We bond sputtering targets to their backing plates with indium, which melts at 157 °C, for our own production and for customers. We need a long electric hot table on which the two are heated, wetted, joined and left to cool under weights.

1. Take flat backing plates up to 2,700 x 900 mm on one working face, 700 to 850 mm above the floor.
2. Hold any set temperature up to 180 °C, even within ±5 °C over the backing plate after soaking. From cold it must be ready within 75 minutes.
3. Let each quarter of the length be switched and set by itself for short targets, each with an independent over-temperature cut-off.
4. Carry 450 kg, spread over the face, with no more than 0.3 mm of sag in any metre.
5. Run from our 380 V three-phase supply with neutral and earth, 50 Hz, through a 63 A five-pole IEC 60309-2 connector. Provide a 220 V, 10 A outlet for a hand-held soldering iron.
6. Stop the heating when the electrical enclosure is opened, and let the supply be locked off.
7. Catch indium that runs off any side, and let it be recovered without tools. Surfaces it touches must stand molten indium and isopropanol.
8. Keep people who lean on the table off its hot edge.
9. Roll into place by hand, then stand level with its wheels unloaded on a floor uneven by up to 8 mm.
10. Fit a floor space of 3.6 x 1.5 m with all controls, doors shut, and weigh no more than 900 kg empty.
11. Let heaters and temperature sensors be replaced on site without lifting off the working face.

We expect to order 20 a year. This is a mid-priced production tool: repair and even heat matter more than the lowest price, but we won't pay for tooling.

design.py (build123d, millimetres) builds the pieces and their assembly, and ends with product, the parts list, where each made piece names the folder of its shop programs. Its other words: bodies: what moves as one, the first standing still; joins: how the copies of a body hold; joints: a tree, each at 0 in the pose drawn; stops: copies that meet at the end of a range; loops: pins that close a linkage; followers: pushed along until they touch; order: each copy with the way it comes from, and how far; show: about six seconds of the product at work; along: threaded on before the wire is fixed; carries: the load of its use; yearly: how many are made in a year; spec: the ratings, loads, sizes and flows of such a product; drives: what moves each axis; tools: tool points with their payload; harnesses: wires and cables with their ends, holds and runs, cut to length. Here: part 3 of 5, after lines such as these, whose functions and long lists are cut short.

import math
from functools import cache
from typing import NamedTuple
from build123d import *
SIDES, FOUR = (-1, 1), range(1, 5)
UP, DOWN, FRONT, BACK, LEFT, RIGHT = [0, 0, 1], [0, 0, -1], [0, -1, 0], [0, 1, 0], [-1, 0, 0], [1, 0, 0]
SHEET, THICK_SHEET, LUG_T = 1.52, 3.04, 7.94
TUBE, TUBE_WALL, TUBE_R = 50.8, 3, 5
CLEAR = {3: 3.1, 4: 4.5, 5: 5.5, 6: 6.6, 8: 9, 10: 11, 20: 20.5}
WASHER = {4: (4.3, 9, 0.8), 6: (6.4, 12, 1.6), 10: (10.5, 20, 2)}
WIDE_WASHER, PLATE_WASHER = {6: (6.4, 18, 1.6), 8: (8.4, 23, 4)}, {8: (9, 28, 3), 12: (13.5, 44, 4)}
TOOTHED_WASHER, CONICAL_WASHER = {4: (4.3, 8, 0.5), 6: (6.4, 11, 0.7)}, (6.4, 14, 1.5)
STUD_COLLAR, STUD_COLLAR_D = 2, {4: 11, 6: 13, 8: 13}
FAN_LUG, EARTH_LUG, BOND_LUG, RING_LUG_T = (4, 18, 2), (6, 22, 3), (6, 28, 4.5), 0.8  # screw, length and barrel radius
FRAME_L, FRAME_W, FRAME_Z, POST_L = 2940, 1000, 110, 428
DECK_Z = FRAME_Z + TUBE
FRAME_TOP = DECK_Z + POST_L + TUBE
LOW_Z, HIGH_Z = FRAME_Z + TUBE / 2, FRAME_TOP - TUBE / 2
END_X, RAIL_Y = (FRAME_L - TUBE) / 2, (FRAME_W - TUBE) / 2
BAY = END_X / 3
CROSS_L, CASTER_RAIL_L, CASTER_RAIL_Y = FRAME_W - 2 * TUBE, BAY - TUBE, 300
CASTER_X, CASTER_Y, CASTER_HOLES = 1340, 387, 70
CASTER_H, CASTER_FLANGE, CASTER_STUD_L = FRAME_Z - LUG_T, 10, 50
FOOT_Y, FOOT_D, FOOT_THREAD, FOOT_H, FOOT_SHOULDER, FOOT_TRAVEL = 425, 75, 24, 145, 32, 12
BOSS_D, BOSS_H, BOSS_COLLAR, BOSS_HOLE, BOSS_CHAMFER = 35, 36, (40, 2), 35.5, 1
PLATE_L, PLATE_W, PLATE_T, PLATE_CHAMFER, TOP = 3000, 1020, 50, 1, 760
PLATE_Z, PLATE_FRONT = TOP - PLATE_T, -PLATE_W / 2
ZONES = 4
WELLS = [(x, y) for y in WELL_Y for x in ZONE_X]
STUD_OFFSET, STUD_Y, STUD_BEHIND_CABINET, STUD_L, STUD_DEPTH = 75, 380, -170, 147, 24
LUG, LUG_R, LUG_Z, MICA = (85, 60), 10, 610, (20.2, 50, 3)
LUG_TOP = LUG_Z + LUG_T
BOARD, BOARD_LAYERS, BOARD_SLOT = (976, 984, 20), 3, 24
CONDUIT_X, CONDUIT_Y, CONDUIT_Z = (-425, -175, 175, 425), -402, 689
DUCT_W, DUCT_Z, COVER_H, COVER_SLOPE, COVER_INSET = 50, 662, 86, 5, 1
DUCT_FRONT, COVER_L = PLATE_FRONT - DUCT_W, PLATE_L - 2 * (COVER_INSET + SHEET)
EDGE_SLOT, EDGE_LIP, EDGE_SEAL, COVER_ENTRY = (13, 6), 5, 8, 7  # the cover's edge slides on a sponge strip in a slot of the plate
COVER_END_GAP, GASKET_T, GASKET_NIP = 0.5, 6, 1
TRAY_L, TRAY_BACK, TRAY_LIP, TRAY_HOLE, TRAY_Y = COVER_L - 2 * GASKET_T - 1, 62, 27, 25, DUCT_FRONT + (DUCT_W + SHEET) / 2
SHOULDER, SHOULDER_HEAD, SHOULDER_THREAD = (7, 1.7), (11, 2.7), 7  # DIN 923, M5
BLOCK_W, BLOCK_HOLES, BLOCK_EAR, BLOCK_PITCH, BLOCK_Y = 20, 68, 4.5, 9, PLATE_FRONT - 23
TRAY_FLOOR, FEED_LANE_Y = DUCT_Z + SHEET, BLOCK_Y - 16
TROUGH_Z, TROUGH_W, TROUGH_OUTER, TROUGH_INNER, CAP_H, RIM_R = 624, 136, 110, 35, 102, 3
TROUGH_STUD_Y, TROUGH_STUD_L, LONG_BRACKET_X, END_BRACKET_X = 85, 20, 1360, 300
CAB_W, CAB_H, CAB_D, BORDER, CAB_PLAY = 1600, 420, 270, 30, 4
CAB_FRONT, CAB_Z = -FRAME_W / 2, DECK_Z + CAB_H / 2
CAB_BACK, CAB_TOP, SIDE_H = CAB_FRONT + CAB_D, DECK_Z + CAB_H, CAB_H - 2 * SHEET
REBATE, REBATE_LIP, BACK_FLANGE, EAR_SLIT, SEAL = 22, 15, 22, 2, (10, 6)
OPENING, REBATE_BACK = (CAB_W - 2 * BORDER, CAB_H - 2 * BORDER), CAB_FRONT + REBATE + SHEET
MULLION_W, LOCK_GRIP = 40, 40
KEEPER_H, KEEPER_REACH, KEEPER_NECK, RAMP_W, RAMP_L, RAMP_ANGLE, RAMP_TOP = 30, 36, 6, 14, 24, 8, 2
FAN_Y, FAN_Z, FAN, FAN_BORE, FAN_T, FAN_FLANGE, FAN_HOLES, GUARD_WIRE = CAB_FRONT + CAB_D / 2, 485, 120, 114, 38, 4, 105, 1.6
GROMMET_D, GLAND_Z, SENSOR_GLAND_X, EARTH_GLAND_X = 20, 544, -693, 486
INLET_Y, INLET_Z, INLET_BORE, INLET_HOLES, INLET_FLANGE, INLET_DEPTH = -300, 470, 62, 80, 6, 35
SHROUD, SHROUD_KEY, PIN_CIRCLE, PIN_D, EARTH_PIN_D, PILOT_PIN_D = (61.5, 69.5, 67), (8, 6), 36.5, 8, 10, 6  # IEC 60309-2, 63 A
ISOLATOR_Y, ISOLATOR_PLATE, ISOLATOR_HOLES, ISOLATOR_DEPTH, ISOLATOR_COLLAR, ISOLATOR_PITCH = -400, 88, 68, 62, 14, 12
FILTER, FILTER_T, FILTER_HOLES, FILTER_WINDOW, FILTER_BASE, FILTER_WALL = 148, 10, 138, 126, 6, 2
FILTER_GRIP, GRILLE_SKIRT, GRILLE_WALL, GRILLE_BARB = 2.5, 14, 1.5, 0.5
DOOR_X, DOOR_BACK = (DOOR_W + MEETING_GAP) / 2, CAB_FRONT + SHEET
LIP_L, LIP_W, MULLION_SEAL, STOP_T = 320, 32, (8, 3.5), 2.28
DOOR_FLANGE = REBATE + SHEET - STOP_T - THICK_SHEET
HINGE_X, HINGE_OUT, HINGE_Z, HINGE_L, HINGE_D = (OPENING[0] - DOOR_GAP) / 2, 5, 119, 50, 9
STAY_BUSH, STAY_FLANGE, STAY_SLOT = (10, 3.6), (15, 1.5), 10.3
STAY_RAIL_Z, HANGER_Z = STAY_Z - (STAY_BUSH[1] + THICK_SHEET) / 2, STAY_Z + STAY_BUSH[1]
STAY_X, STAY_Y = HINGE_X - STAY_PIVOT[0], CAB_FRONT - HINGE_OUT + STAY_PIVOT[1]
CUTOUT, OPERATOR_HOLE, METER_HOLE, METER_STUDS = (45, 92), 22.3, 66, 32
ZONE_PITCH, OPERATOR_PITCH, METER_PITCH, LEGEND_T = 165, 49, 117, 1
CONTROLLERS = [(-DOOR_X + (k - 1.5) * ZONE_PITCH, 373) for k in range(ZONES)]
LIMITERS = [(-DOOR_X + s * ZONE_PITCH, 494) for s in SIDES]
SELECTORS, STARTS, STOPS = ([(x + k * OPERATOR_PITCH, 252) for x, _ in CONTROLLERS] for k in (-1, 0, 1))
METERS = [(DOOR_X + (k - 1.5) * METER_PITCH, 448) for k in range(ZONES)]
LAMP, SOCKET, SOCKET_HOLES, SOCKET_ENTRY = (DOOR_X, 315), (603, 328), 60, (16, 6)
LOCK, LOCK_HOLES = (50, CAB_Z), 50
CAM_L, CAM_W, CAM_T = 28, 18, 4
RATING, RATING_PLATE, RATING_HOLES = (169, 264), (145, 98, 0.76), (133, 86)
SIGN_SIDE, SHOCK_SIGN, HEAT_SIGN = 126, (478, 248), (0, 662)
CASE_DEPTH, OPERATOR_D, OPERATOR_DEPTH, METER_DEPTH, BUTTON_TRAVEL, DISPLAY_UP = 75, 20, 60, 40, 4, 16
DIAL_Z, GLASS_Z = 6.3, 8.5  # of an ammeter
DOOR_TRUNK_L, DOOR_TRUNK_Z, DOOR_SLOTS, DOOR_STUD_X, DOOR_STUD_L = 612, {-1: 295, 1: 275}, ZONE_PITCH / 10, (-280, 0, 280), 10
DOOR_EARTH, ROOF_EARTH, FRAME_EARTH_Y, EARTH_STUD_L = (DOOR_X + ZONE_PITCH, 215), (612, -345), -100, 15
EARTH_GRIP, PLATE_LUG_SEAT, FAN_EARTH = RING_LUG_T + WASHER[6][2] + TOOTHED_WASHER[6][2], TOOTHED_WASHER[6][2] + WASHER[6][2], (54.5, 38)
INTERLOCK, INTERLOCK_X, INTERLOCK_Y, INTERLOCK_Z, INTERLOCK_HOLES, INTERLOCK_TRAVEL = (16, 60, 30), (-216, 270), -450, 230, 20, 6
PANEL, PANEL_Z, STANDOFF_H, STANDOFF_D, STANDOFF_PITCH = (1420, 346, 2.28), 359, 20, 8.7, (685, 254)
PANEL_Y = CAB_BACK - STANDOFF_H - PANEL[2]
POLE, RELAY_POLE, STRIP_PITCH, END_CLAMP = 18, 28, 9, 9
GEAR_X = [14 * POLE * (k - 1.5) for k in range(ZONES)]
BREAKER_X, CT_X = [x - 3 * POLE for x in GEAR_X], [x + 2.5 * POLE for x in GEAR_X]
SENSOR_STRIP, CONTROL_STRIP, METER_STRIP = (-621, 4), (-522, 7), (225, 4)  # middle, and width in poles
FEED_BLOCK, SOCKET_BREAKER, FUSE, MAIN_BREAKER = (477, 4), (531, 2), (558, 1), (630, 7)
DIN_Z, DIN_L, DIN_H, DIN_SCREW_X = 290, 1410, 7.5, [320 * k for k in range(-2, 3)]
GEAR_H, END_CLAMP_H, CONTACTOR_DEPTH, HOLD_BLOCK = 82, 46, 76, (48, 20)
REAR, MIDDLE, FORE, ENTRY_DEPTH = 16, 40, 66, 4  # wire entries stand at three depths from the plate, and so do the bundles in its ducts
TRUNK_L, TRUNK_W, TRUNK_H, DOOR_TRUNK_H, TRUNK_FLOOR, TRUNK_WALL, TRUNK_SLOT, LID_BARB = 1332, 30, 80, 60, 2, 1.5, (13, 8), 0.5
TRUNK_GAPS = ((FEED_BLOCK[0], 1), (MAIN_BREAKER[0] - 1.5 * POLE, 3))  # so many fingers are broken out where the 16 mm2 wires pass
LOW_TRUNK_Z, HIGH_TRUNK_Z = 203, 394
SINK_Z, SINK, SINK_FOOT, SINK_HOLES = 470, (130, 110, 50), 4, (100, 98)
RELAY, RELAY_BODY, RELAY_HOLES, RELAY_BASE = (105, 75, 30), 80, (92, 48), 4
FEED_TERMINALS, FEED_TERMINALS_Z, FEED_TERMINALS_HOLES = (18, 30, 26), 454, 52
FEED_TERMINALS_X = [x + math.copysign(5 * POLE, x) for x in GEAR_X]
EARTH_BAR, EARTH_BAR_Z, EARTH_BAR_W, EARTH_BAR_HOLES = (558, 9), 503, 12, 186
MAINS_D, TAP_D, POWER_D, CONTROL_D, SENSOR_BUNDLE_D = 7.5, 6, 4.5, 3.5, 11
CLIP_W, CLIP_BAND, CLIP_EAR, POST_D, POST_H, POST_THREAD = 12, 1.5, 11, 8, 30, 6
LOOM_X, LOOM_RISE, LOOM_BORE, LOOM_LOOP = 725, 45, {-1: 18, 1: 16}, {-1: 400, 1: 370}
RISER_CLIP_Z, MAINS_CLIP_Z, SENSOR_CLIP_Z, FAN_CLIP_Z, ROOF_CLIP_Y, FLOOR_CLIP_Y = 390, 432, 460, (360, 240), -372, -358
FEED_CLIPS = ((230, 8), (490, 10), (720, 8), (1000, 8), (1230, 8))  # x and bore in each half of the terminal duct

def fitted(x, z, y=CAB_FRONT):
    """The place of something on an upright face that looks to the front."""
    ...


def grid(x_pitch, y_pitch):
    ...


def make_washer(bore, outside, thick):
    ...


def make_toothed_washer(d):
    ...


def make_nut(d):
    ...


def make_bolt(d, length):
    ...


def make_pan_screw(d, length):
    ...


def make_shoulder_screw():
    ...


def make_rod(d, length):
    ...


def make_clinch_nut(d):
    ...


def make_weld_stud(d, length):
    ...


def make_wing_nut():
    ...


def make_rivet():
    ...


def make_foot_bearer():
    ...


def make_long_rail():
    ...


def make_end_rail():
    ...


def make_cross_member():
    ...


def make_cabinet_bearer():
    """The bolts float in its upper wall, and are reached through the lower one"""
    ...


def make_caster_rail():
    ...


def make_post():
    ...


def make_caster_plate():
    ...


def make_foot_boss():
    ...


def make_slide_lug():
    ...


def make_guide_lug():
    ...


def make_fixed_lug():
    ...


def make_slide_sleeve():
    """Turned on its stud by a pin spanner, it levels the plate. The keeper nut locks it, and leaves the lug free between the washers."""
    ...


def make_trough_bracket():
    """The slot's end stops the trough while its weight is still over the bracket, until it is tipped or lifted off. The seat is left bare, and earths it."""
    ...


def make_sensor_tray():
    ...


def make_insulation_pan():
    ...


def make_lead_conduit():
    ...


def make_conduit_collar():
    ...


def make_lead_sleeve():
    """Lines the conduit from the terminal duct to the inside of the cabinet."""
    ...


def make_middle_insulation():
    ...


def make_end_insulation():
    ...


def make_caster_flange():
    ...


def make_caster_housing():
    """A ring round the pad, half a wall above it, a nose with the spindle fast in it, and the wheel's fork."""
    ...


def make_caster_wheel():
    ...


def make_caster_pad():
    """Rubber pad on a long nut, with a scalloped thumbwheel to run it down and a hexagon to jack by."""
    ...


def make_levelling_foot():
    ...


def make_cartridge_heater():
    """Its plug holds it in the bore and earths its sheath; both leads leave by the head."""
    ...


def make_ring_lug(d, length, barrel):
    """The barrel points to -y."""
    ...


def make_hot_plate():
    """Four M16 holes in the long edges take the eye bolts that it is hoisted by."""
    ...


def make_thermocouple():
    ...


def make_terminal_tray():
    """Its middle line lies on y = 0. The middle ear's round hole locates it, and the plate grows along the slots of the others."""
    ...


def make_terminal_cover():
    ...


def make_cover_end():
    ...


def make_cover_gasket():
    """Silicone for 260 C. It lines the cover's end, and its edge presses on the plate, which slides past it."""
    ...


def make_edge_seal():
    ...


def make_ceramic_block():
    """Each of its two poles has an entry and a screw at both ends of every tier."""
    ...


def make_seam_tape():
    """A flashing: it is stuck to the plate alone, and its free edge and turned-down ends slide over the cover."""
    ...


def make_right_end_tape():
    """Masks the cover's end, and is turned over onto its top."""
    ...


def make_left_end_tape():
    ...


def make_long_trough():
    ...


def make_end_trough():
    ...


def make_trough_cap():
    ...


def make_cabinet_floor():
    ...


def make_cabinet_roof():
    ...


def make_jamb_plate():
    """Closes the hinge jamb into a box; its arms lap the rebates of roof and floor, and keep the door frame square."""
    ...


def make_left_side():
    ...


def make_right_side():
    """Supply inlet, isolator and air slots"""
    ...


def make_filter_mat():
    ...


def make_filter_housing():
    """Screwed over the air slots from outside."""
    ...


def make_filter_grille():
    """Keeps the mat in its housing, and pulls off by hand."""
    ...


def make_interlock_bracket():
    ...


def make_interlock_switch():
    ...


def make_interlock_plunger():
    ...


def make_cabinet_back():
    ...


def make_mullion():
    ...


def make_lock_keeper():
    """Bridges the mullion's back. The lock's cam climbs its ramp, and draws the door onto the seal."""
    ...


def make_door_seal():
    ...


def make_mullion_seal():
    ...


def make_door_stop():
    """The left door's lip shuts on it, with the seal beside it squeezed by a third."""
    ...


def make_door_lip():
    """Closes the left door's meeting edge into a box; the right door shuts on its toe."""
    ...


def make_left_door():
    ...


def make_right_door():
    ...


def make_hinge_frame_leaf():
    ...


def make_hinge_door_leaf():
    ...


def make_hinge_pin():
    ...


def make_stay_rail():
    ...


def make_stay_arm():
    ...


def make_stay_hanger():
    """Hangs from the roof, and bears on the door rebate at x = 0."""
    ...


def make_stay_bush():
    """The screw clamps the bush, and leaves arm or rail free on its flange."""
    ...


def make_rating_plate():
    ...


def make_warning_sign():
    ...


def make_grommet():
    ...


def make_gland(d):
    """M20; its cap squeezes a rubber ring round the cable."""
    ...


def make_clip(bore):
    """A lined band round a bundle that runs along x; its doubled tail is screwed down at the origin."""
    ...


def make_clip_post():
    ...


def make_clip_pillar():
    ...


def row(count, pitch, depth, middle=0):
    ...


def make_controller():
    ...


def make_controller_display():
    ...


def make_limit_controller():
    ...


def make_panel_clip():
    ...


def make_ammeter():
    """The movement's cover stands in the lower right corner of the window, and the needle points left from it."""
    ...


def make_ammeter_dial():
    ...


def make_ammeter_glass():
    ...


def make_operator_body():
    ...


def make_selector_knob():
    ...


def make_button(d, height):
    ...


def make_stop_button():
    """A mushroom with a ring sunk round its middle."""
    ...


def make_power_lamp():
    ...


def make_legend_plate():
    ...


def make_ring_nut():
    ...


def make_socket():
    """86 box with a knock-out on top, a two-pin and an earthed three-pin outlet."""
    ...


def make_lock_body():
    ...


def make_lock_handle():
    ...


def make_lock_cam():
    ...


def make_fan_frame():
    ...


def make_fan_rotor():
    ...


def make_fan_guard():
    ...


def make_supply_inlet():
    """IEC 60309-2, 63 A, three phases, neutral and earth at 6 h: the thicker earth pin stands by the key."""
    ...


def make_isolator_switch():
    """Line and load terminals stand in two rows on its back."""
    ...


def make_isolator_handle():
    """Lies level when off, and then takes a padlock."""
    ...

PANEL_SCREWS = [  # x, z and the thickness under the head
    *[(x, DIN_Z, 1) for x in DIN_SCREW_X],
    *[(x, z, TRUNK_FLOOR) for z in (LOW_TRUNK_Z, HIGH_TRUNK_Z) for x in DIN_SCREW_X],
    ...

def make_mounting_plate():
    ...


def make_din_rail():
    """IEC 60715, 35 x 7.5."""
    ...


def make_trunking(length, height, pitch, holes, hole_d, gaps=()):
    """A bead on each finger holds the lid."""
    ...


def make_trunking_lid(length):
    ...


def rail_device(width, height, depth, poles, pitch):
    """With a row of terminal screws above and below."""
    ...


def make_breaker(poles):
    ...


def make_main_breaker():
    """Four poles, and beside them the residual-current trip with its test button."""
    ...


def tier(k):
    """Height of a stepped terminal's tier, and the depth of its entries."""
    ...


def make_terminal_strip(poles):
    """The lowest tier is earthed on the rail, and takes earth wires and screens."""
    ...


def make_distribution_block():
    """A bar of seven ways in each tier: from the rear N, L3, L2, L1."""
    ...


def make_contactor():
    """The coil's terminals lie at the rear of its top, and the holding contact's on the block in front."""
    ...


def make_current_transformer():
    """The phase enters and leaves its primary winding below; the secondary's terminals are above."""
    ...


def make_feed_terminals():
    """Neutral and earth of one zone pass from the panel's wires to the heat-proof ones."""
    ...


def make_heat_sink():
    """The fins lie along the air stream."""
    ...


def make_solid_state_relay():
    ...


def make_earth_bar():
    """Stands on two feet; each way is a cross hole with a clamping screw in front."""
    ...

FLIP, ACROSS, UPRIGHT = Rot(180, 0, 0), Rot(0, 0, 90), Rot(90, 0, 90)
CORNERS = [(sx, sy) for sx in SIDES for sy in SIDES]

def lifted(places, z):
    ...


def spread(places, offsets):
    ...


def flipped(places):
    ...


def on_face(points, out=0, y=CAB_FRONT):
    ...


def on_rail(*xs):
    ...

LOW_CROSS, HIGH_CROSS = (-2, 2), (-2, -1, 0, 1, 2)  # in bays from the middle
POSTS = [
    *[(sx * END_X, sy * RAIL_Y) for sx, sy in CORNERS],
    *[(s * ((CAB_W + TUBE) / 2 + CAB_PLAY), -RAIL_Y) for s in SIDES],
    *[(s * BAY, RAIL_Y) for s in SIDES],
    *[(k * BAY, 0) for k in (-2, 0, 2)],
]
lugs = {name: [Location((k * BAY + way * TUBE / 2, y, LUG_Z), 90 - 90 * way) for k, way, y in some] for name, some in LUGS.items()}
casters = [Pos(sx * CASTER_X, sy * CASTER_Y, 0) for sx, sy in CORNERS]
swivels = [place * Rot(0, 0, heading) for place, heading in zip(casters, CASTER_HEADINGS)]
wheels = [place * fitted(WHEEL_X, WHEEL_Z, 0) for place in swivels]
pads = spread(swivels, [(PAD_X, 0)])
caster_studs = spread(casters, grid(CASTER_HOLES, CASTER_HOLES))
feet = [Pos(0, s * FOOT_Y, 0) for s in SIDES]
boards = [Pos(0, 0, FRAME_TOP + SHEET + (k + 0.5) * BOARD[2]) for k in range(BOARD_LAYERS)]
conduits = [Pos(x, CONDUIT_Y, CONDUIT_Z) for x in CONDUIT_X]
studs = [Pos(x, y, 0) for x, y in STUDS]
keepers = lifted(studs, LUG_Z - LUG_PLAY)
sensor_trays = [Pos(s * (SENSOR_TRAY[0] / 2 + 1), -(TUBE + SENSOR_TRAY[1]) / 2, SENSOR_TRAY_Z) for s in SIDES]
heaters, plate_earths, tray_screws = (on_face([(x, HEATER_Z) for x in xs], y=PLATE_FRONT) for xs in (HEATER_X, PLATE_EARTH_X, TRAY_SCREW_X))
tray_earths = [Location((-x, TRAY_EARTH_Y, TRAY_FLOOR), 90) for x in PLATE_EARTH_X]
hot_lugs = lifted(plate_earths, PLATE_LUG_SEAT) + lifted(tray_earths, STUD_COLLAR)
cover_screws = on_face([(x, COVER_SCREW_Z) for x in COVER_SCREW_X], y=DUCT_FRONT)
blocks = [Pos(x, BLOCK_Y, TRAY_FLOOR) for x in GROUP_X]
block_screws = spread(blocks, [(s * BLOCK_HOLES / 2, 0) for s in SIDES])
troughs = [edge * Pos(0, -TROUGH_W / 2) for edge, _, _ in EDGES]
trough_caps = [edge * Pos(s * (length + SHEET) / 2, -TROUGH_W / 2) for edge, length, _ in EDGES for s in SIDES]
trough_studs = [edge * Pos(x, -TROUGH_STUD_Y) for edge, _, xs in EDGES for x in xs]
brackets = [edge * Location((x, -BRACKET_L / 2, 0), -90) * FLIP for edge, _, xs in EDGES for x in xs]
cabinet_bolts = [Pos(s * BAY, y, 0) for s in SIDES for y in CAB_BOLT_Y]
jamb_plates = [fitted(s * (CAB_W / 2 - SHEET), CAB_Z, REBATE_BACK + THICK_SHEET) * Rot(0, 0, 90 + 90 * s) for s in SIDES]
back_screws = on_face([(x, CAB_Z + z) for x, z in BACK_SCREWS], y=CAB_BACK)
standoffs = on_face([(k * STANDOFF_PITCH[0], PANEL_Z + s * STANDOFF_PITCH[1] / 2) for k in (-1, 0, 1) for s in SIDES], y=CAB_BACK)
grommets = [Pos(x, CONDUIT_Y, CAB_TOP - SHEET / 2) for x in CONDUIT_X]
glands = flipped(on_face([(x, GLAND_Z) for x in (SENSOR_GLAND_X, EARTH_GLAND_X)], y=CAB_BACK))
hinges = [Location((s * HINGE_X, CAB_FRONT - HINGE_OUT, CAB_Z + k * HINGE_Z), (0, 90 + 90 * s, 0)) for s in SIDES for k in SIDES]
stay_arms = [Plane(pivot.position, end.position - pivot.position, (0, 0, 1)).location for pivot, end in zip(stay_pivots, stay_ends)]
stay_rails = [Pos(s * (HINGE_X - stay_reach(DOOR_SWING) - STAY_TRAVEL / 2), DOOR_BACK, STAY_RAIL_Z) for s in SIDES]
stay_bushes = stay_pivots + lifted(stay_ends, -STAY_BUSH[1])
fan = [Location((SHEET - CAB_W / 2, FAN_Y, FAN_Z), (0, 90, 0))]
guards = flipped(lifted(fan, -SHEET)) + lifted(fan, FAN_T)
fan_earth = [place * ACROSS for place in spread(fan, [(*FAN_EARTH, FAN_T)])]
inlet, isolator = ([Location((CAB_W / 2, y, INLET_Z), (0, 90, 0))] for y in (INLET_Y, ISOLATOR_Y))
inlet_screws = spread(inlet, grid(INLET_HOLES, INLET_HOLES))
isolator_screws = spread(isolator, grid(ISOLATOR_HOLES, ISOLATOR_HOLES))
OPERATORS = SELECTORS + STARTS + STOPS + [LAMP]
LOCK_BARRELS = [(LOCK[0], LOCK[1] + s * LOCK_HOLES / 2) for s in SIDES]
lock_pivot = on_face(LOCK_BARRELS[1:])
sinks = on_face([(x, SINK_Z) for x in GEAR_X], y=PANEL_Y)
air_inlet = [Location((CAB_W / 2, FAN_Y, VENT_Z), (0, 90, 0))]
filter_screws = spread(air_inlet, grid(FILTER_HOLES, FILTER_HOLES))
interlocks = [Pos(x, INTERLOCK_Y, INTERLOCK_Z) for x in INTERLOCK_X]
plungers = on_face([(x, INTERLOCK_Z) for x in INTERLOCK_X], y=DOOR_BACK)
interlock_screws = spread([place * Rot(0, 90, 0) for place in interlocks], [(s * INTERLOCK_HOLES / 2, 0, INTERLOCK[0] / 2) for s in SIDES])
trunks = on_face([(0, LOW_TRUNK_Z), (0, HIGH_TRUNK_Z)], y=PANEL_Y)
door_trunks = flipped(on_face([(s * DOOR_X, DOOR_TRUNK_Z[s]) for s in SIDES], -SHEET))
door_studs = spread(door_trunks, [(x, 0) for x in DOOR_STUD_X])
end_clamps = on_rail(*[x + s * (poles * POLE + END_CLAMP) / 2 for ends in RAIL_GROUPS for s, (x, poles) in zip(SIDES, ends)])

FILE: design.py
earth_studs = [  # on both doors, under the cabinet's roof, and under a cross member
    *flipped(on_face([(s * DOOR_EARTH[0], DOOR_EARTH[1]) for s in SIDES], -SHEET)),
    Pos(*ROOF_EARTH, CAB_TOP - SHEET) * FLIP,
    Location((EARTH_GLAND_X, FRAME_EARTH_Y, FRAME_TOP - TUBE), 180) * FLIP,
]
earth_lugs = lifted(earth_studs, STUD_COLLAR)
fan_lug = lifted(fan_earth, TOOTHED_WASHER[4][2])


class Clip(NamedTuple):
    """A cable clip: its loop stands over a spot of its host's face, and its tail points to its fixing."""
    host: str
    fixing: str
    bore: int
    spot: tuple
    normal: list
    tail: list

    def pieces(self):
        return [self.fixing, f"Cable clip {self.bore}", *(("Tie washer", "Tie nut") if self.fixing == "Tie stud" else ("Clip washer", "Clip screw"))]

    def foot(self):
        screw = Vector(self.spot) + Vector(self.tail) * (self.bore / 2 + CLIP_BAND + CLIP_EAR)
        return Plane(screw, Vector(self.normal).cross(Vector(self.tail)), self.normal).location

    def seat(self):
        return self.foot() * Pos(0, 0, {"Clip nut": 0, "Tie stud": STUD_COLLAR}.get(self.fixing, POST_H))

    def centre(self):
        outside = self.bore / 2 + CLIP_BAND
        return (self.seat() * Pos(0, CLIP_EAR + outside, outside)).position


DOORS, HANDS, ALONG_X = ["Left door-1", "Right door-1"], dict(zip(SIDES, ("left", "right"))), dict(zip(SIDES, (LEFT, RIGHT)))
clips = {
    **{f"{HANDS[s]} door clip": Clip(door, "Clip post", LOOM_BORE[s], (s * LOOM_X, DOOR_BACK, DOOR_TRUNK_Z[s] + LOOM_RISE), BACK, ALONG_X[-s])
       for s, door in zip(SIDES, DOORS)},
    **{f"{HANDS[s]} back clip": Clip("Cabinet back-1", "Clip post", LOOM_BORE[s], (s * LOOM_X, CAB_BACK - SHEET, LOW_TRUNK_Z + LOOM_RISE), FRONT, ALONG_X[s])
       for s in SIDES},
    **{f"riser clip {n}": Clip(DOORS[0], "Clip post", 10, (x, DOOR_BACK, RISER_CLIP_Z), BACK, RIGHT) for n, (x, _) in enumerate(LIMITERS, 1)},
    **{f"roof clip {n}": Clip("Cabinet roof-1", "Clip post", 10, (x, ROOF_CLIP_Y, CAB_TOP - SHEET), DOWN, ALONG_X[math.copysign(1, x)])
       for n, x in enumerate(CONDUIT_X, 1)},
    "mains clip": Clip("Mounting plate-1", "Clip pillar", 18, (TRUNK_GAPS[1][0], PANEL_Y, MAINS_CLIP_Z), FRONT, RIGHT),
    "sensor clip": Clip("Mounting plate-1", "Clip pillar", 10, (SENSOR_GLAND_X, PANEL_Y, SENSOR_CLIP_Z), FRONT, RIGHT),
    **{f"fan clip {n}": Clip("Left side-1", "Tie stud", 6, (SHEET - CAB_W / 2, FAN_Y + FAN_EARTH[1], z), RIGHT, FRONT) for n, z in enumerate(FAN_CLIP_Z, 1)},
    **{f"floor clip {n}": Clip("Cabinet floor-1", "Tie stud", 6, (x, FLOOR_CLIP_Y, DECK_Z + SHEET), UP, RIGHT) for n, x in enumerate(INTERLOCK_X, 1)},
    **{f"{HANDS[s]} duct clip {n}": Clip("Terminal tray-1", "Clip nut", bore, (s * x, FEED_LANE_Y, TRAY_FLOOR), UP, BACK)
       for s in SIDES for n, (x, bore) in enumerate(FEED_CLIPS, 1)},
}


def clips_with(piece):
    return [name for name, clip in clips.items() if piece in clip.pieces()]


def clip_feet(piece):
    return [clips[name].foot() for name in clips_with(piece)]


def clip_seats(piece):
    return [clips[name].seat() for name in clips_with(piece)]


def clip_copies(name):
    """Its fixing, the clip itself, its washer, and its screw or nut."""
    return [f"{piece}-{clips_with(piece).index(name) + 1}" for piece in clips[name].pieces()]


def copies(piece, places):
    return [place * piece for place in places]


if __name__ == "__main__":
    assembly = Compound(children=[
        *copies(make_long_rail(), [Location((0, s * RAIL_Y, z), 90 + 90 * s) for z in (LOW_Z, HIGH_Z) for s in SIDES]),  # Long rail
        *copies(make_end_rail(), [Location((s * END_X, 0, z), 90 * s) for z in (LOW_Z, HIGH_Z) for s in SIDES]),  # End rail
        *copies(make_cross_member(), [Pos(k * BAY, 0, z) * ACROSS for z, ks in ((LOW_Z, LOW_CROSS), (HIGH_Z, HIGH_CROSS)) for k in ks]),  # Cross member
        *copies(make_cabinet_bearer(), [Pos(s * BAY, 0, LOW_Z) * ACROSS for s in SIDES]),  # Cabinet bearer
        Location((0, 0, LOW_Z), 90) * make_foot_bearer(),  # Foot bearer-1
        *copies(make_caster_rail(), [Pos(sx * 2.5 * BAY, sy * CASTER_RAIL_Y, LOW_Z) for sx, sy in CORNERS]),  # Caster rail
        *copies(make_post(), [Pos(x, y, DECK_Z + POST_L / 2) * UPRIGHT for x, y in POSTS]),  # Post
        *copies(make_caster_plate(), [Location((sx * CASTER_X, sy * CASTER_Y, CASTER_H), 90 - 90 * sx) for sx, sy in CORNERS]),  # Caster plate
        *copies(make_foot_boss(), lifted(feet, FRAME_Z)),  # Foot boss
        *copies(make_slide_lug(), lugs["Slide lug"]),  # Slide lug
        *copies(make_guide_lug(), lugs["Guide lug"]),  # Guide lug
        *copies(make_fixed_lug(), lugs["Fixed lug"]),  # Fixed lug
        *copies(make_trough_bracket(), brackets),  # Trough bracket
        *copies(make_sensor_tray(), sensor_trays),  # Sensor tray
        Location((0, 0, FRAME_TOP)) * make_insulation_pan(),  # Insulation pan-1
        *copies(make_lead_conduit(), conduits),  # Lead conduit
        *copies(make_conduit_collar(), flipped([Pos(x, CONDUIT_Y, FRAME_TOP) for x in CONDUIT_X])),  # Conduit collar
        *copies(make_lead_sleeve(), conduits),  # Lead sleeve
        *copies(make_middle_insulation(), boards),  # Middle insulation
        *copies(make_end_insulation(), [layer * Location((s * BOARD[0], 0, 0), (0, 90 - 90 * s, 0)) for layer in boards for s in SIDES]),  # End insulation
        *copies(make_caster_flange(), casters),  # Caster flange
        *copies(make_caster_housing(), swivels),  # Caster housing
        *copies(make_caster_wheel(), wheels),  # Caster wheel
        *copies(make_caster_pad(), pads),  # Caster pad
        *copies(make_rod(10, CASTER_STUD_L), flipped(lifted(caster_studs, CASTER_H - CASTER_FLANGE))),  # Caster stud
        *copies(make_washer(*WASHER[10]), lifted(caster_studs, FRAME_Z)),  # Caster washer
        *copies(make_nut(10), lifted(caster_studs, FRAME_Z + WASHER[10][2])),  # Caster nut
        *copies(make_levelling_foot(), feet),  # Levelling foot
        *copies(make_nut(FOOT_THREAD), flipped(lifted(feet, FRAME_Z - BOSS_COLLAR[1]))),  # Foot lock nut

        Location((0, 0, PLATE_Z)) * make_hot_plate(),  # Hot plate-1
        *copies(make_cartridge_heater(), heaters[1:-1]),  # Cartridge heater
        *copies(make_cartridge_heater(), [heaters[0], heaters[-1]]),  # End heater

        *copies(make_thermocouple(), [Pos(x, y, PLATE_Z) for x, y in WELLS]),  # Thermocouple
        *copies(make_toothed_washer(6), plate_earths),  # Serrated washer
        *copies(make_washer(*WASHER[6]), lifted(plate_earths, TOOTHED_WASHER[6][2])),  # Plate earth washer
        *copies(make_ring_lug(*EARTH_LUG), hot_lugs),  # Nickel earth lug
        *copies(make_washer(*CONICAL_WASHER), lifted(hot_lugs, RING_LUG_T)),  # Conical washer
        *copies(make_bolt(6, 16), lifted(hot_lugs[:2], RING_LUG_T + CONICAL_WASHER[2])),  # Plate earth screw
        *copies(make_rod(12, STUD_L), lifted(studs, PLATE_Z + STUD_DEPTH)),  # Support stud
        *copies(make_nut(12), flipped(lifted(studs, PLATE_Z))),  # Jam nut
        *copies(make_slide_sleeve(), lifted(studs, LUG_TOP + MICA[2])),  # Slide sleeve
        *copies(make_washer(*MICA), lifted(studs, LUG_TOP)),  # Mica washer
        *copies(make_washer(*PLATE_WASHER[12]), flipped(keepers)),  # Lower washer
        *copies(make_nut(12), flipped(lifted(keepers, -PLATE_WASHER[12][2]))),  # Keeper nut

        Location((0, TRAY_Y, DUCT_Z)) * make_terminal_tray(),  # Terminal tray-1
        Location((0, DUCT_FRONT, DUCT_Z)) * make_terminal_cover(),  # Terminal cover-1
        *copies(make_cover_end(), [Pos(s * (COVER_L + SHEET) / 2, DUCT_FRONT, DUCT_Z) for s in SIDES]),  # Cover end
        *copies(make_cover_gasket(), [Pos(s * (COVER_L - GASKET_T) / 2, DUCT_FRONT, DUCT_Z) for s in SIDES]),  # Cover gasket
        Location((0, PLATE_FRONT + EDGE_SLOT[0], TOP - EDGE_LIP)) * make_edge_seal(),  # Edge seal-1
        *copies(make_ceramic_block(), blocks),  # Ceramic block
        *copies(make_shoulder_screw(), lifted(tray_screws, SHOULDER[1])),  # Tray screw
        *copies(make_toothed_washer(4), cover_screws),  # Cover washer
        *copies(make_pan_screw(4, 6), lifted(cover_screws, TOOTHED_WASHER[4][2])),  # Cover screw
        *copies(make_pan_screw(4, 8), lifted(block_screws, BLOCK_EAR)),  # Block screw
        *copies(make_clinch_nut(4), flipped(lifted(cover_screws, -2 * SHEET))),  # Cover nut
        *copies(make_clinch_nut(4), flipped(lifted(block_screws, -SHEET))),  # Block nut
        *copies(make_weld_stud(6, EARTH_STUD_L), flipped(tray_earths)),  # Tray earth stud
        *copies(make_nut(6), lifted(hot_lugs[2:], RING_LUG_T + CONICAL_WASHER[2])),  # Tray earth nut
        Location((0, DUCT_FRONT, DUCT_Z)) * make_seam_tape(),  # Seam tape-1
        Location((-COVER_L / 2 - SHEET, DUCT_FRONT, DUCT_Z)) * make_left_end_tape(),  # Left end tape-1
        Location((COVER_L / 2 + SHEET, DUCT_FRONT, DUCT_Z)) * make_right_end_tape(),  # Right end tape-1

        *copies(make_long_trough(), troughs[:2]),  # Long trough
        *copies(make_end_trough(), troughs[2:]),  # End trough
        *copies(make_trough_cap(), trough_caps),  # Trough cap
        *copies(make_weld_stud(8, TROUGH_STUD_L), trough_studs),  # Trough stud
        *copies(make_washer(*PLATE_WASHER[8]), flipped(lifted(trough_studs, -THICK_SHEET))),  # Trough washer
        *copies(make_wing_nut(), flipped(lifted(trough_studs, -THICK_SHEET - PLATE_WASHER[8][2]))),  # Wing nut
        *copies(make_warning_sign(), on_face([HEAT_SIGN], TROUGH_W) + on_face([SHOCK_SIGN])),  # Warning sign

        Location((0, CAB_FRONT, DECK_Z)) * make_cabinet_floor(),  # Cabinet floor-1
        Location((0, CAB_FRONT, CAB_TOP), (0, 180, 0)) * make_cabinet_roof(),  # Cabinet roof-1
        Location((-CAB_W / 2, CAB_FRONT, CAB_Z), (0, 90, 0)) * make_left_side(),  # Left side-1
        Location((CAB_W / 2, CAB_FRONT, CAB_Z), (0, -90, 0)) * make_right_side(),  # Right side-1
        Location((0, REBATE_BACK, CAB_Z)) * make_mullion(),  # Mullion-1
        fitted(KEEPER_REACH - RAMP_W / 2, LOCK_BARRELS[1][1] + RAMP_TOP, CAB_FRONT + LOCK_GRIP) * make_lock_keeper(),  # Lock keeper-1
        *copies(make_jamb_plate(), jamb_plates),  # Jamb plate
        fitted(0, CAB_Z, CAB_BACK) * make_cabinet_back(),  # Cabinet back-1
        *copies(make_pan_screw(5, 10), flipped(back_screws)),  # Back screw
        *copies(make_clinch_nut(5), lifted(back_screws, 2 * SHEET)),  # Back nut
        *copies(make_nut(8), lifted(cabinet_bolts, DECK_Z + SHEET)),  # Cabinet weld nut
        *copies(make_washer(*WIDE_WASHER[8]), flipped(lifted(cabinet_bolts, DECK_Z - TUBE_WALL))),  # Cabinet washer
        *copies(make_bolt(8, 20), flipped(lifted(cabinet_bolts, DECK_Z - TUBE_WALL - WIDE_WASHER[8][2]))),  # Cabinet bolt
        *copies(make_grommet(), grommets),  # Grommet
        *copies(make_gland(SENSOR_BUNDLE_D), glands[:1]),  # Sensor gland
        *copies(make_gland(MAINS_D), glands[1:]),  # Earth gland
        *copies(make_nut(20), flipped(lifted(glands, -SHEET))),  # Gland nut
        fitted(0, CAB_Z, CAB_FRONT + REBATE) * make_door_seal(),  # Door seal-1
        fitted(LIP_W / 4, CAB_Z, REBATE_BACK) * make_mullion_seal(),  # Mullion seal-1
        fitted(-LIP_W / 4, CAB_Z, REBATE_BACK) * make_door_stop(),  # Door stop-1
        *copies(make_weld_stud(6, EARTH_STUD_L), flipped(earth_studs)),  # Earth stud
        *copies(make_ring_lug(*EARTH_LUG), earth_lugs[:2]),  # Earth lug
        *copies(make_ring_lug(*BOND_LUG), earth_lugs[2:]),  # Bond lug
        *copies(make_washer(*WASHER[6]), lifted(earth_lugs, RING_LUG_T)),  # Earth washer
        *copies(make_toothed_washer(6), lifted(earth_lugs, RING_LUG_T + WASHER[6][2])),  # Earth lock washer
        *copies(make_nut(6), lifted(earth_lugs, EARTH_GRIP)),  # Earth nut
        *copies(make_interlock_bracket(), [Location((x - INTERLOCK[0] / 2, INTERLOCK_Y, DECK_Z + SHEET), 90) for x in INTERLOCK_X]),  # Interlock bracket
        *copies(make_interlock_switch(), interlocks),  # Interlock switch
        *copies(make_interlock_plunger(), plungers),  # Interlock plunger
        *copies(make_pan_screw(4, 20), interlock_screws),  # Interlock screw
        *copies(make_clinch_nut(4), flipped(lifted(interlock_screws, -INTERLOCK[0] - SHEET))),  # Interlock nut

        fitted(-DOOR_X, CAB_Z) * make_left_door(),  # Left door-1
        fitted(DOOR_X, CAB_Z) * make_right_door(),  # Right door-1
        Location((0, CAB_FRONT + DOOR_FLANGE + THICK_SHEET, CAB_Z), (180, 0, 0)) * make_door_lip(),  # Door lip-1
        *copies(make_hinge_frame_leaf(), hinges),  # Hinge frame leaf
        *copies(make_hinge_door_leaf(), hinges),  # Hinge door leaf
        *copies(make_hinge_pin(), lifted(hinges, -HINGE_L / 2)),  # Hinge pin
        *copies(make_stay_hanger(), [Location((s * STAY_X, REBATE_BACK, HANGER_Z), 90) for s in SIDES]),  # Stay hanger
        *copies(make_stay_rail(), stay_rails),  # Stay rail
        *copies(make_stay_arm(), stay_arms),  # Stay arm
        *copies(make_stay_bush(), stay_bushes),  # Stay bush
        *copies(make_pan_screw(5, 10), flipped(lifted(stay_bushes, -STAY_FLANGE[1]))),  # Stay screw
        *copies(make_clinch_nut(5), lifted(stay_bushes, STAY_BUSH[1] + THICK_SHEET)),  # Stay nut
        *copies(make_controller(), on_face(CONTROLLERS)),  # Controller
        *copies(make_controller_display(), spread(on_face(CONTROLLERS, 6), [(0, DISPLAY_UP)])),  # Controller display
        *copies(make_limit_controller(), on_face(LIMITERS)),  # Limit controller
        *copies(make_panel_clip(), on_face(CONTROLLERS, -SHEET) + [place * ACROSS for place in on_face(LIMITERS, -SHEET)]),  # Panel clip
        *copies(make_legend_plate(), on_face(OPERATORS)),  # Legend plate
        *copies(make_operator_body(), on_face(SELECTORS, LEGEND_T)),  # Selector switch
        *copies(make_selector_knob(), on_face(SELECTORS, LEGEND_T)),  # Selector knob
        *copies(make_operator_body(), on_face(STARTS, LEGEND_T)),  # Start switch
        *copies(make_button(29, 5), on_face(STARTS, LEGEND_T)),  # Start button
        *copies(make_operator_body(), on_face(STOPS, LEGEND_T)),  # Stop switch
        *copies(make_stop_button(), on_face(STOPS, LEGEND_T)),  # Stop button
        *copies(make_power_lamp(), on_face([LAMP], LEGEND_T)),  # Power lamp
        *copies(make_ring_nut(), on_face(OPERATORS + LOCK_BARRELS, -SHEET)),  # Ring nut
        *copies(make_ammeter(), on_face(METERS)),  # Ammeter
        *copies(make_ammeter_dial(), on_face(METERS, DIAL_Z)),  # Ammeter dial
        *copies(make_ammeter_glass(), on_face(METERS, GLASS_Z)),  # Ammeter glass
        *copies(make_nut(4), flipped(spread(on_face(METERS, -SHEET), [(s * METER_STUDS, s * METER_STUDS) for s in SIDES]))),  # Meter nut
        fitted(*SOCKET) * make_socket(),  # Socket-1
        *copies(make_pan_screw(4, 10), flipped(spread(on_face([SOCKET], -SHEET), [(s * SOCKET_HOLES / 2, 0) for s in SIDES]))),  # Socket screw
        fitted(*LOCK) * make_lock_body(),  # Lock body-1
        *copies(make_lock_handle(), lock_pivot),  # Lock handle
        *copies(make_lock_cam(), lifted(lock_pivot, -LOCK_GRIP)),  # Lock cam
        *copies(make_pan_screw(5, 10), flipped(lifted(lock_pivot, -LOCK_GRIP - CAM_T))),  # Cam screw
        fitted(*RATING) * make_rating_plate(),  # Rating plate-1
        *copies(make_rivet(), spread(on_face([RATING], RATING_PLATE[2]), grid(*RATING_HOLES))),  # Rivet
        *copies(make_weld_stud(6, DOOR_STUD_L), flipped(door_studs)),  # Door stud
        *copies(make_trunking(DOOR_TRUNK_L, DOOR_TRUNK_H, DOOR_SLOTS, DOOR_STUD_X, STUD_COLLAR_D[6] + 0.5), door_trunks),  # Door trunking
        *copies(make_washer(*WIDE_WASHER[6]), lifted(door_studs, TRUNK_FLOOR)),  # Door washer
        *copies(make_nut(6), lifted(door_studs, TRUNK_FLOOR + WIDE_WASHER[6][2])),  # Door nut
        *copies(make_trunking_lid(DOOR_TRUNK_L), lifted(door_trunks, DOOR_TRUNK_H)),  # Door trunking lid

        *copies(make_fan_frame(), fan),  # Fan frame
        *copies(make_fan_rotor(), fan),  # Fan rotor
        *copies(make_fan_guard(), guards),  # Fan guard
        *copies(make_pan_screw(4, 12), lifted(spread(guards, grid(FAN_HOLES, FAN_HOLES)), GUARD_WIRE)),  # Fan screw
        *copies(make_toothed_washer(4), fan_earth),  # Fan earth washer
        *copies(make_ring_lug(*FAN_LUG), fan_lug),  # Fan earth lug
        *copies(make_pan_screw(4, 6), lifted(fan_lug, RING_LUG_T)),  # Fan earth screw
        *copies(make_filter_housing(), air_inlet),  # Filter housing
        *copies(make_filter_mat(), lifted(air_inlet, FILTER_BASE)),  # Filter mat
        *copies(make_filter_grille(), air_inlet),  # Filter grille
        *copies(make_pan_screw(4, 8), lifted(filter_screws, FILTER_GRIP)),  # Filter screw
        *copies(make_clinch_nut(4), flipped(lifted(filter_screws, -SHEET))),  # Filter nut
        *copies(make_isolator_switch(), isolator),  # Isolator switch
        *copies(make_isolator_handle(), isolator),  # Isolator handle
        *copies(make_pan_screw(5, 16), lifted(isolator_screws, INLET_FLANGE)),  # Isolator screw
        *copies(make_nut(5), flipped(lifted(isolator_screws, -SHEET))),  # Isolator nut
        *copies(make_supply_inlet(), inlet),  # Supply inlet
        *copies(make_pan_screw(5, 16), lifted(inlet_screws, INLET_FLANGE)),  # Inlet screw
        *copies(make_nut(5), flipped(lifted(inlet_screws, -SHEET))),  # Inlet nut
        *copies(make_washer(6, STANDOFF_D, STANDOFF_H), standoffs),  # Standoff
        fitted(0, PANEL_Z, CAB_BACK - STANDOFF_H) * make_mounting_plate(),  # Mounting plate-1
        *copies(make_pan_screw(6, 12), lifted(standoffs, STANDOFF_H + PANEL[2])),  # Standoff screw
        *copies(make_din_rail(), on_rail(0)),  # DIN rail
        *copies(make_trunking(TRUNK_L, TRUNK_H, POLE, DIN_SCREW_X, CLEAR[4], TRUNK_GAPS), trunks),  # Trunking
        *copies(make_trunking_lid(TRUNK_L), lifted(trunks, TRUNK_H)),  # Trunking lid
        *copies(make_main_breaker(), on_rail(MAIN_BREAKER[0])),  # Main breaker
        *copies(make_breaker(3), on_rail(*BREAKER_X)),  # Zone breaker
        *copies(make_breaker(SOCKET_BREAKER[1]), on_rail(SOCKET_BREAKER[0])),  # Socket breaker
        *copies(make_breaker(FUSE[1]), on_rail(FUSE[0])),  # Control fuse
        *copies(make_contactor(), on_rail(*GEAR_X)),  # Contactor
        *copies(make_distribution_block(), on_rail(FEED_BLOCK[0])),  # Distribution block
        *copies(make_terminal_strip(SENSOR_STRIP[1]), on_rail(SENSOR_STRIP[0])),  # Sensor terminals
        *copies(make_terminal_strip(CONTROL_STRIP[1]), on_rail(CONTROL_STRIP[0])),  # Control terminals
        *copies(make_terminal_strip(METER_STRIP[1]), on_rail(METER_STRIP[0])),  # Meter terminals
        *copies(rail_device(END_CLAMP, END_CLAMP_H, 35, 1, END_CLAMP), end_clamps),  # End clamp
        *copies(make_current_transformer(), on_rail(*CT_X)),  # Current transformer
        *copies(make_feed_terminals(), on_face([(x, FEED_TERMINALS_Z) for x in FEED_TERMINALS_X], y=PANEL_Y)),  # Feed terminals
        *copies(make_heat_sink(), sinks),  # Heat sink
        *copies(make_solid_state_relay(), lifted(sinks, SINK[2])),  # Solid-state relay
        *copies(make_pan_screw(4, 12), lifted(spread(sinks, grid(*RELAY_HOLES)), SINK[2] + RELAY_BASE)),  # Relay screw
        fitted(EARTH_BAR[0], EARTH_BAR_Z, PANEL_Y) * make_earth_bar(),  # Earth bar-1
        *copies(make_pan_screw(4, 10), [fitted(x, z, PANEL_Y - grip) for x, z, grip in PANEL_SCREWS]),  # Panel screw

        *copies(make_clip_post(), clip_feet("Clip post")),  # Clip post
        *copies(make_clip_pillar(), clip_feet("Clip pillar")),  # Clip pillar
        *copies(make_weld_stud(4, DOOR_STUD_L), flipped(clip_feet("Tie stud"))),  # Tie stud
        *copies(make_clinch_nut(4), flipped(lifted(clip_feet("Clip nut"), -SHEET))),  # Clip nut
        *copies(make_clip(6), clip_seats("Cable clip 6")),  # Cable clip 6
        *copies(make_clip(8), clip_seats("Cable clip 8")),  # Cable clip 8
        *copies(make_clip(10), clip_seats("Cable clip 10")),  # Cable clip 10
        *copies(make_clip(16), clip_seats("Cable clip 16")),  # Cable clip 16
        *copies(make_clip(18), clip_seats("Cable clip 18")),  # Cable clip 18
        *copies(make_toothed_washer(4), lifted(clip_seats("Clip washer"), CLIP_BAND)),  # Clip washer
        *copies(make_pan_screw(4, 6), lifted(clip_seats("Clip screw"), CLIP_BAND + TOOTHED_WASHER[4][2])),  # Clip screw
        *copies(make_washer(*WASHER[4]), lifted(clip_seats("Tie washer"), CLIP_BAND)),  # Tie washer
        *copies(make_nut(4), lifted(clip_seats("Tie nut"), CLIP_BAND + WASHER[4][2])),  # Tie nut
    ])


# ---------------------------------------------------------------- wiring

PHASES, LINES = ("L1", "L2", "L3"), ("L1", "L2", "L3", "N")
COLOURS = {"L1": "brown", "L2": "black", "L3": "grey", "N": "blue", "PE": "green-yellow"}
MAINS, TAP, POWER, METERING, CONTROL = (f"{area} mm2 flex" for area in (16, 6, 2.5, 1.5, 0.75))
RED, BLUE = f"{CONTROL} red", f"{CONTROL} blue"
HOT_FEED, HOT_LEAD = "2.5 mm2 mica glass", "1.5 mm2 mica glass"  # nickel-plated copper, 450 C; bare under the ceramic blocks' pressure plates, and bound with glass tape
TYPE_K = ("2x0.22 screened PTFE type K thermocouple cable", 3, ("green", "white"), 0)  # kind, diameter, colours and amps
PULSE = ("2x0.22 screened cable", 4, ("brown", "white"), 0.02)
HEATER_AMPS, END_HEATER_AMPS, SOCKET_AMPS, CONTROL_AMPS, COIL_AMPS, FAN_AMPS, METER_AMPS = 2.3, 4.1, 10, 0.5, 0.05, 0.12, 0.8
MAINS_AMPS = {"L1": 36.4, "L2": 46.4, "L3": 40.5, "N": 10}
STRAIGHT, LEAD_PITCH = 16, 4  # a wire leaves its terminal so far straight; between a unit's own leads
WIRE_BEND, CABLE_BEND, SPAN = 10, 20, 120  # radii as dressed; a longer stretch rests on its duct, a shorter one on its branches
MAINS_BEND, MAINS_REACH, GLAND_GRIP, SUPPLY_RISE = 50, (55, 75), 8, 7  # where the 16 mm2 wires turn; a gland's seal; the control supply lies over the door looms
ARCH_FOOT, PLUG_FORK, PLUG_BEND, PLUG_STRAIGHT, INTERLOCK_BEND = 40, (15, 55), (18, 24), 40, (22, 28)  # bends of the looms behind the doors
LEAD_BOW, FEED_BEND, FEED_STRAIGHT, FEED_LANDING, FEED_PAIR = 26, 25, 20, (22, 45, 65), 30  # bends in the terminal duct
TRAY_LIFT, TRAY_LANDING, SLEEVE_FORK, SLEEVE_BEND = 4.2, (50, 80, 80, 50), 36, (23, 25)  # bends of the thermocouple cables under the pan
TERMINAL_L = {"ferrule": 5, "fork": 11, "ring": 11, "spade": 12, "pluggable": 10, "screw": 2, "lead": 0}
ON_BENCH, PANEL_IN, CABINET_IN, FEEDS_IN = "End clamp-1", "Back screw-1", "Cabinet bolt-1", clip_copies("left duct clip 1")[-1]  # the steps after which the wires are laid
X1, X2, X3 = ("Sensor terminals-1", SENSOR_STRIP), ("Control terminals-1", CONTROL_STRIP), ("Meter terminals-1", METER_STRIP)
FACING = dict(zip(SIDES, (DOWN, UP)))


def on_panel(x, z, depth):
    return Vector(x, PANEL_Y - depth, z)


def behind_door(x, z, depth):
    return Vector(x, DOOR_BACK + depth, z)


def on_gear(x, s, depth=MIDDLE):
    """An entry in the lower or upper face of the switchgear."""
    return on_panel(x, DIN_Z + s * GEAR_H / 2, depth)


def on_tier(x, s, k):
    height, depth = tier(k)
    return on_panel(x, DIN_Z + s * height / 2, depth)


def on_relay(zone, k, s):
    return on_panel(GEAR_X[zone] + (k - 1) * RELAY_POLE, SINK_Z + s * RELAY[1] / 2, FORE)


def pole(device, k):
    middle, poles = device
    return middle + (k - (poles - 1) / 2) * POLE


def feed_way(way, s, *lines):
    """Entries of the distribution block; its ways count from the middle one."""
    return {line: on_tier(FEED_BLOCK[0] + way * STRIP_PITCH, s, LINES[::-1].index(line)) for line in lines}


def earth_way(k, s):
    return {f"{k + 1}": on_panel(pole(EARTH_BAR, k), EARTH_BAR_Z + s * EARTH_BAR_W / 2, REAR)}


def feed_terminals(zone, s):
    return {pin: on_panel(x, FEED_TERMINALS_Z + s * FEED_TERMINALS[1] / 2, depth) for pin, (x, depth) in zip(("N", "PE"), row(2, STRIP_PITCH, REAR, FEED_TERMINALS_X[zone]))}


def side_by_side(pins, middle, way, pitch):
    return {pin: Vector(middle) + Vector(way) * (k - (len(pins) - 1) / 2) * pitch for k, pin in enumerate(pins)}


def phase_amps(zone, phase):
    return 10.9 if zone in (0, ZONES - 1) and phase == "L3" else 9.1


def plain(vector):
    return [round(v, 2) + 0 for v in vector]


class Lane(NamedTuple):
    """The line of one bundle along a duct, and the pitch of that duct's slots."""
    duct: str
    middle: Vector
    pitch: float = POLE

    def at(self, x):
        return Vector(x, self.middle.Y, self.middle.Z)

    def sweep(self, x, s):
        """Through the slot nearest to x, and round to the left or right into the bundle."""
        slot = self.middle.X + self.pitch * round((x - self.middle.X) / self.pitch)
        return [self.at(slot), self.at(slot + 1.5 * s * self.pitch)]


def upper(depth):
    return Lane("Trunking-2", on_panel(0, HIGH_TRUNK_Z, depth))


def lower(depth, rise=0):
    return Lane("Trunking-1", on_panel(0, LOW_TRUNK_Z + rise, depth))


def door_lane(s):
    return Lane(f"Door trunking-{SIDES.index(s) + 1}", behind_door(s * DOOR_X, DOOR_TRUNK_Z[s], MIDDLE), DOOR_SLOTS)

class Harness:
    """Ends, holds, runs and wires. A way is a list of ends, holds and points, and each run is cut to the length of its way."""

    def __init__(self, name, after):
        self.name, self.after, self.ends, self.holds, self.runs, self.wires, self.cables = name, after, {}, {}, [], [], []

    def listed(self):
        return {key: value for key, value in vars(self).items() if value}

    def spot(self, stop):
        return Vector({**self.ends, **self.holds}[stop]["at"]) if isinstance(stop, str) else stop

    def end(self, name, on, out, pins, by="ferrule", **more):
        middle = sum(pins.values(), Vector()) / len(pins)
        self.ends[name] = {"on": on, "by": by, "at": plain(middle), "out": out, "pins": {pin: plain(at) for pin, at in pins.items()}, **more}
        return name

    def strip(self, strip, s, *pins, **more):
        """Terminals below or above a strip, each named by its way and its tier: a at the rear, c in front."""
        copy, (middle, poles) = strip
        places = {pin: on_tier(middle + (int(pin[:-1]) - poles - 0.5) * STRIP_PITCH, s, "abc".index(pin[-1])) for pin in pins}
        return self.end(f"X{(X1, X2, X3).index(strip) + 1}:{pins[0][:-1]}", copy, FACING[s], places, **more)

    def lug(self, name, on, drawn, place, size):
        d, length, barrel = size
        self.ends[name] = {"on": on, "drawn": drawn, "by": f"ring M{d}", "at": plain((place * Pos(0, -length, barrel)).position), "out": plain(-place.y_axis.direction)}
        return name

    def hold(self, name, at, along, **how):
        self.holds[name] = {"at": plain(at), "along": plain(along), **how}
        return name

    def clip(self, name, **more):
        return self.hold(name, clips[name].centre(), clips[name].seat().x_axis.direction, by=clip_copies(name)[1], **more)

    def fork(self, at, along=RIGHT):
        there = [name for name, hold in self.holds.items() if hold["at"] == plain(at)]
        return there[0] if there else self.hold(f"y{len(self.holds) + 1}", at, along)

    def ahead(self, end, by=STRAIGHT):
        return self.spot(end) + Vector(self.ends[end]["out"]) * by

    def drop(self, end, lane, s):
        return [end, self.ahead(end), *lane.sweep(self.spot(end).X, s)]

    def stretch(self, a, points, b, duct, **more):
        """From one end or hold to the next."""
        start, finish = self.spot(a), self.spot(b)
        points = [point for point in points if min((point - start).length, (point - finish).length) > 0.1]
        legs = [q - p for p, q in zip([start, *points], [*points, finish])]
        turns = [math.radians(p.get_angle(q)) for p, q in zip(legs, legs[1:])]
        radius = CABLE_BEND if any({a, b} & {cable["from"], cable["to"]} for cable in self.cables) else WIRE_BEND
        terminals = [self.ends[stop]["by"].split()[0] for stop in (a, b) if stop in self.ends and "drawn" not in self.ends[stop]]
        length = sum(leg.length for leg in legs) - sum(radius * (2 * math.tan(turn / 2) - turn) for turn in turns) - sum(map(TERMINAL_L.get, terminals))
        bends = [plain(point) for point, turn in zip(points, turns) if turn > 0.01]
        inside = {"in": duct} if duct and abs(finish.X - start.X) > SPAN else {}
        return {"via": [a, round(length), *bends, b], "dressed": True, **inside, **more}

    def run(self, *way, duct=None, **more):
        stops = [k for k, stop in enumerate(way) if isinstance(stop, str)]
        self.runs += [self.stretch(way[a], way[a + 1:b], way[b], duct, **more) for a, b in zip(stops, stops[1:]) if way[a] != way[b]]

    def trunk(self, duct, *ways):
        """Each way ends on one line along x, and joins the bundle there at a breakout; a hold that stands alone is passed through."""
        first, *between, last = sorted(ways, key=lambda way: self.spot(way[-1]).X)
        stops = [way[-1] if isinstance(way[-1], str) else self.fork(way[-1]) for way in between]
        for way, stop in zip(between, stops):
            self.run(*way[:-1], stop)
        self.run(*first, *dict.fromkeys(stops), *last[::-1], duct=duct)

    def wire(self, net, size, amps, *pins):
        """From pin to pin; where two wires meet, they share a twin ferrule or the screw has two forks."""
        self.wires += [[net, a, b, size, *[amps] * bool(amps)] for a, b in zip(pins, pins[1:])]

    def screened(self, net, cable, a, pins_a, b, pins_b):
        """Pins for screen, minus and plus. Only the terminal strip earths the screen."""
        kind, d, (plus, minus), amps = cable
        cores = zip(("screen", f"{net}-", f"{net}+"), pins_a, pins_b, ("clear", minus, plus), (0, amps, amps))
        self.cables.append({"kind": kind, "d": d, "from": a, "to": b, "cores": [list(core) for core in cores]})


def tiers(*ways, of="abc"):
    return [f"{way}{letter}" for way in ways for letter in of]


def inlet_pins(*pins):
    """IEC 60309-2: seen from inside the cabinet, L1, L2, L3 and N follow the earth clockwise."""
    return {pin: (inlet[0] * Rot(0, 0, 72 * ("PE", *LINES).index(pin)) * Pos(PIN_CIRCLE / 2, 0, -INLET_DEPTH)).position for pin in pins}


def isolator_pins(s):
    return side_by_side(LINES, (CAB_W / 2 - ISOLATOR_DEPTH, ISOLATOR_Y + s * ISOLATOR_PITCH, INLET_Z), UP, ISOLATOR_PITCH)


def main_breaker_pins(s):
    return {line: on_gear(pole(MAIN_BREAKER, k), s) for k, line in enumerate(LINES)}


def mains_wires(h, a, b, mark):
    for line in LINES:
        h.wire(f"{mark}{line}", f"{MAINS} {COLOURS[line]}", MAINS_AMPS[line], f"{a}.{line}", f"{b}.{line}")
    return h
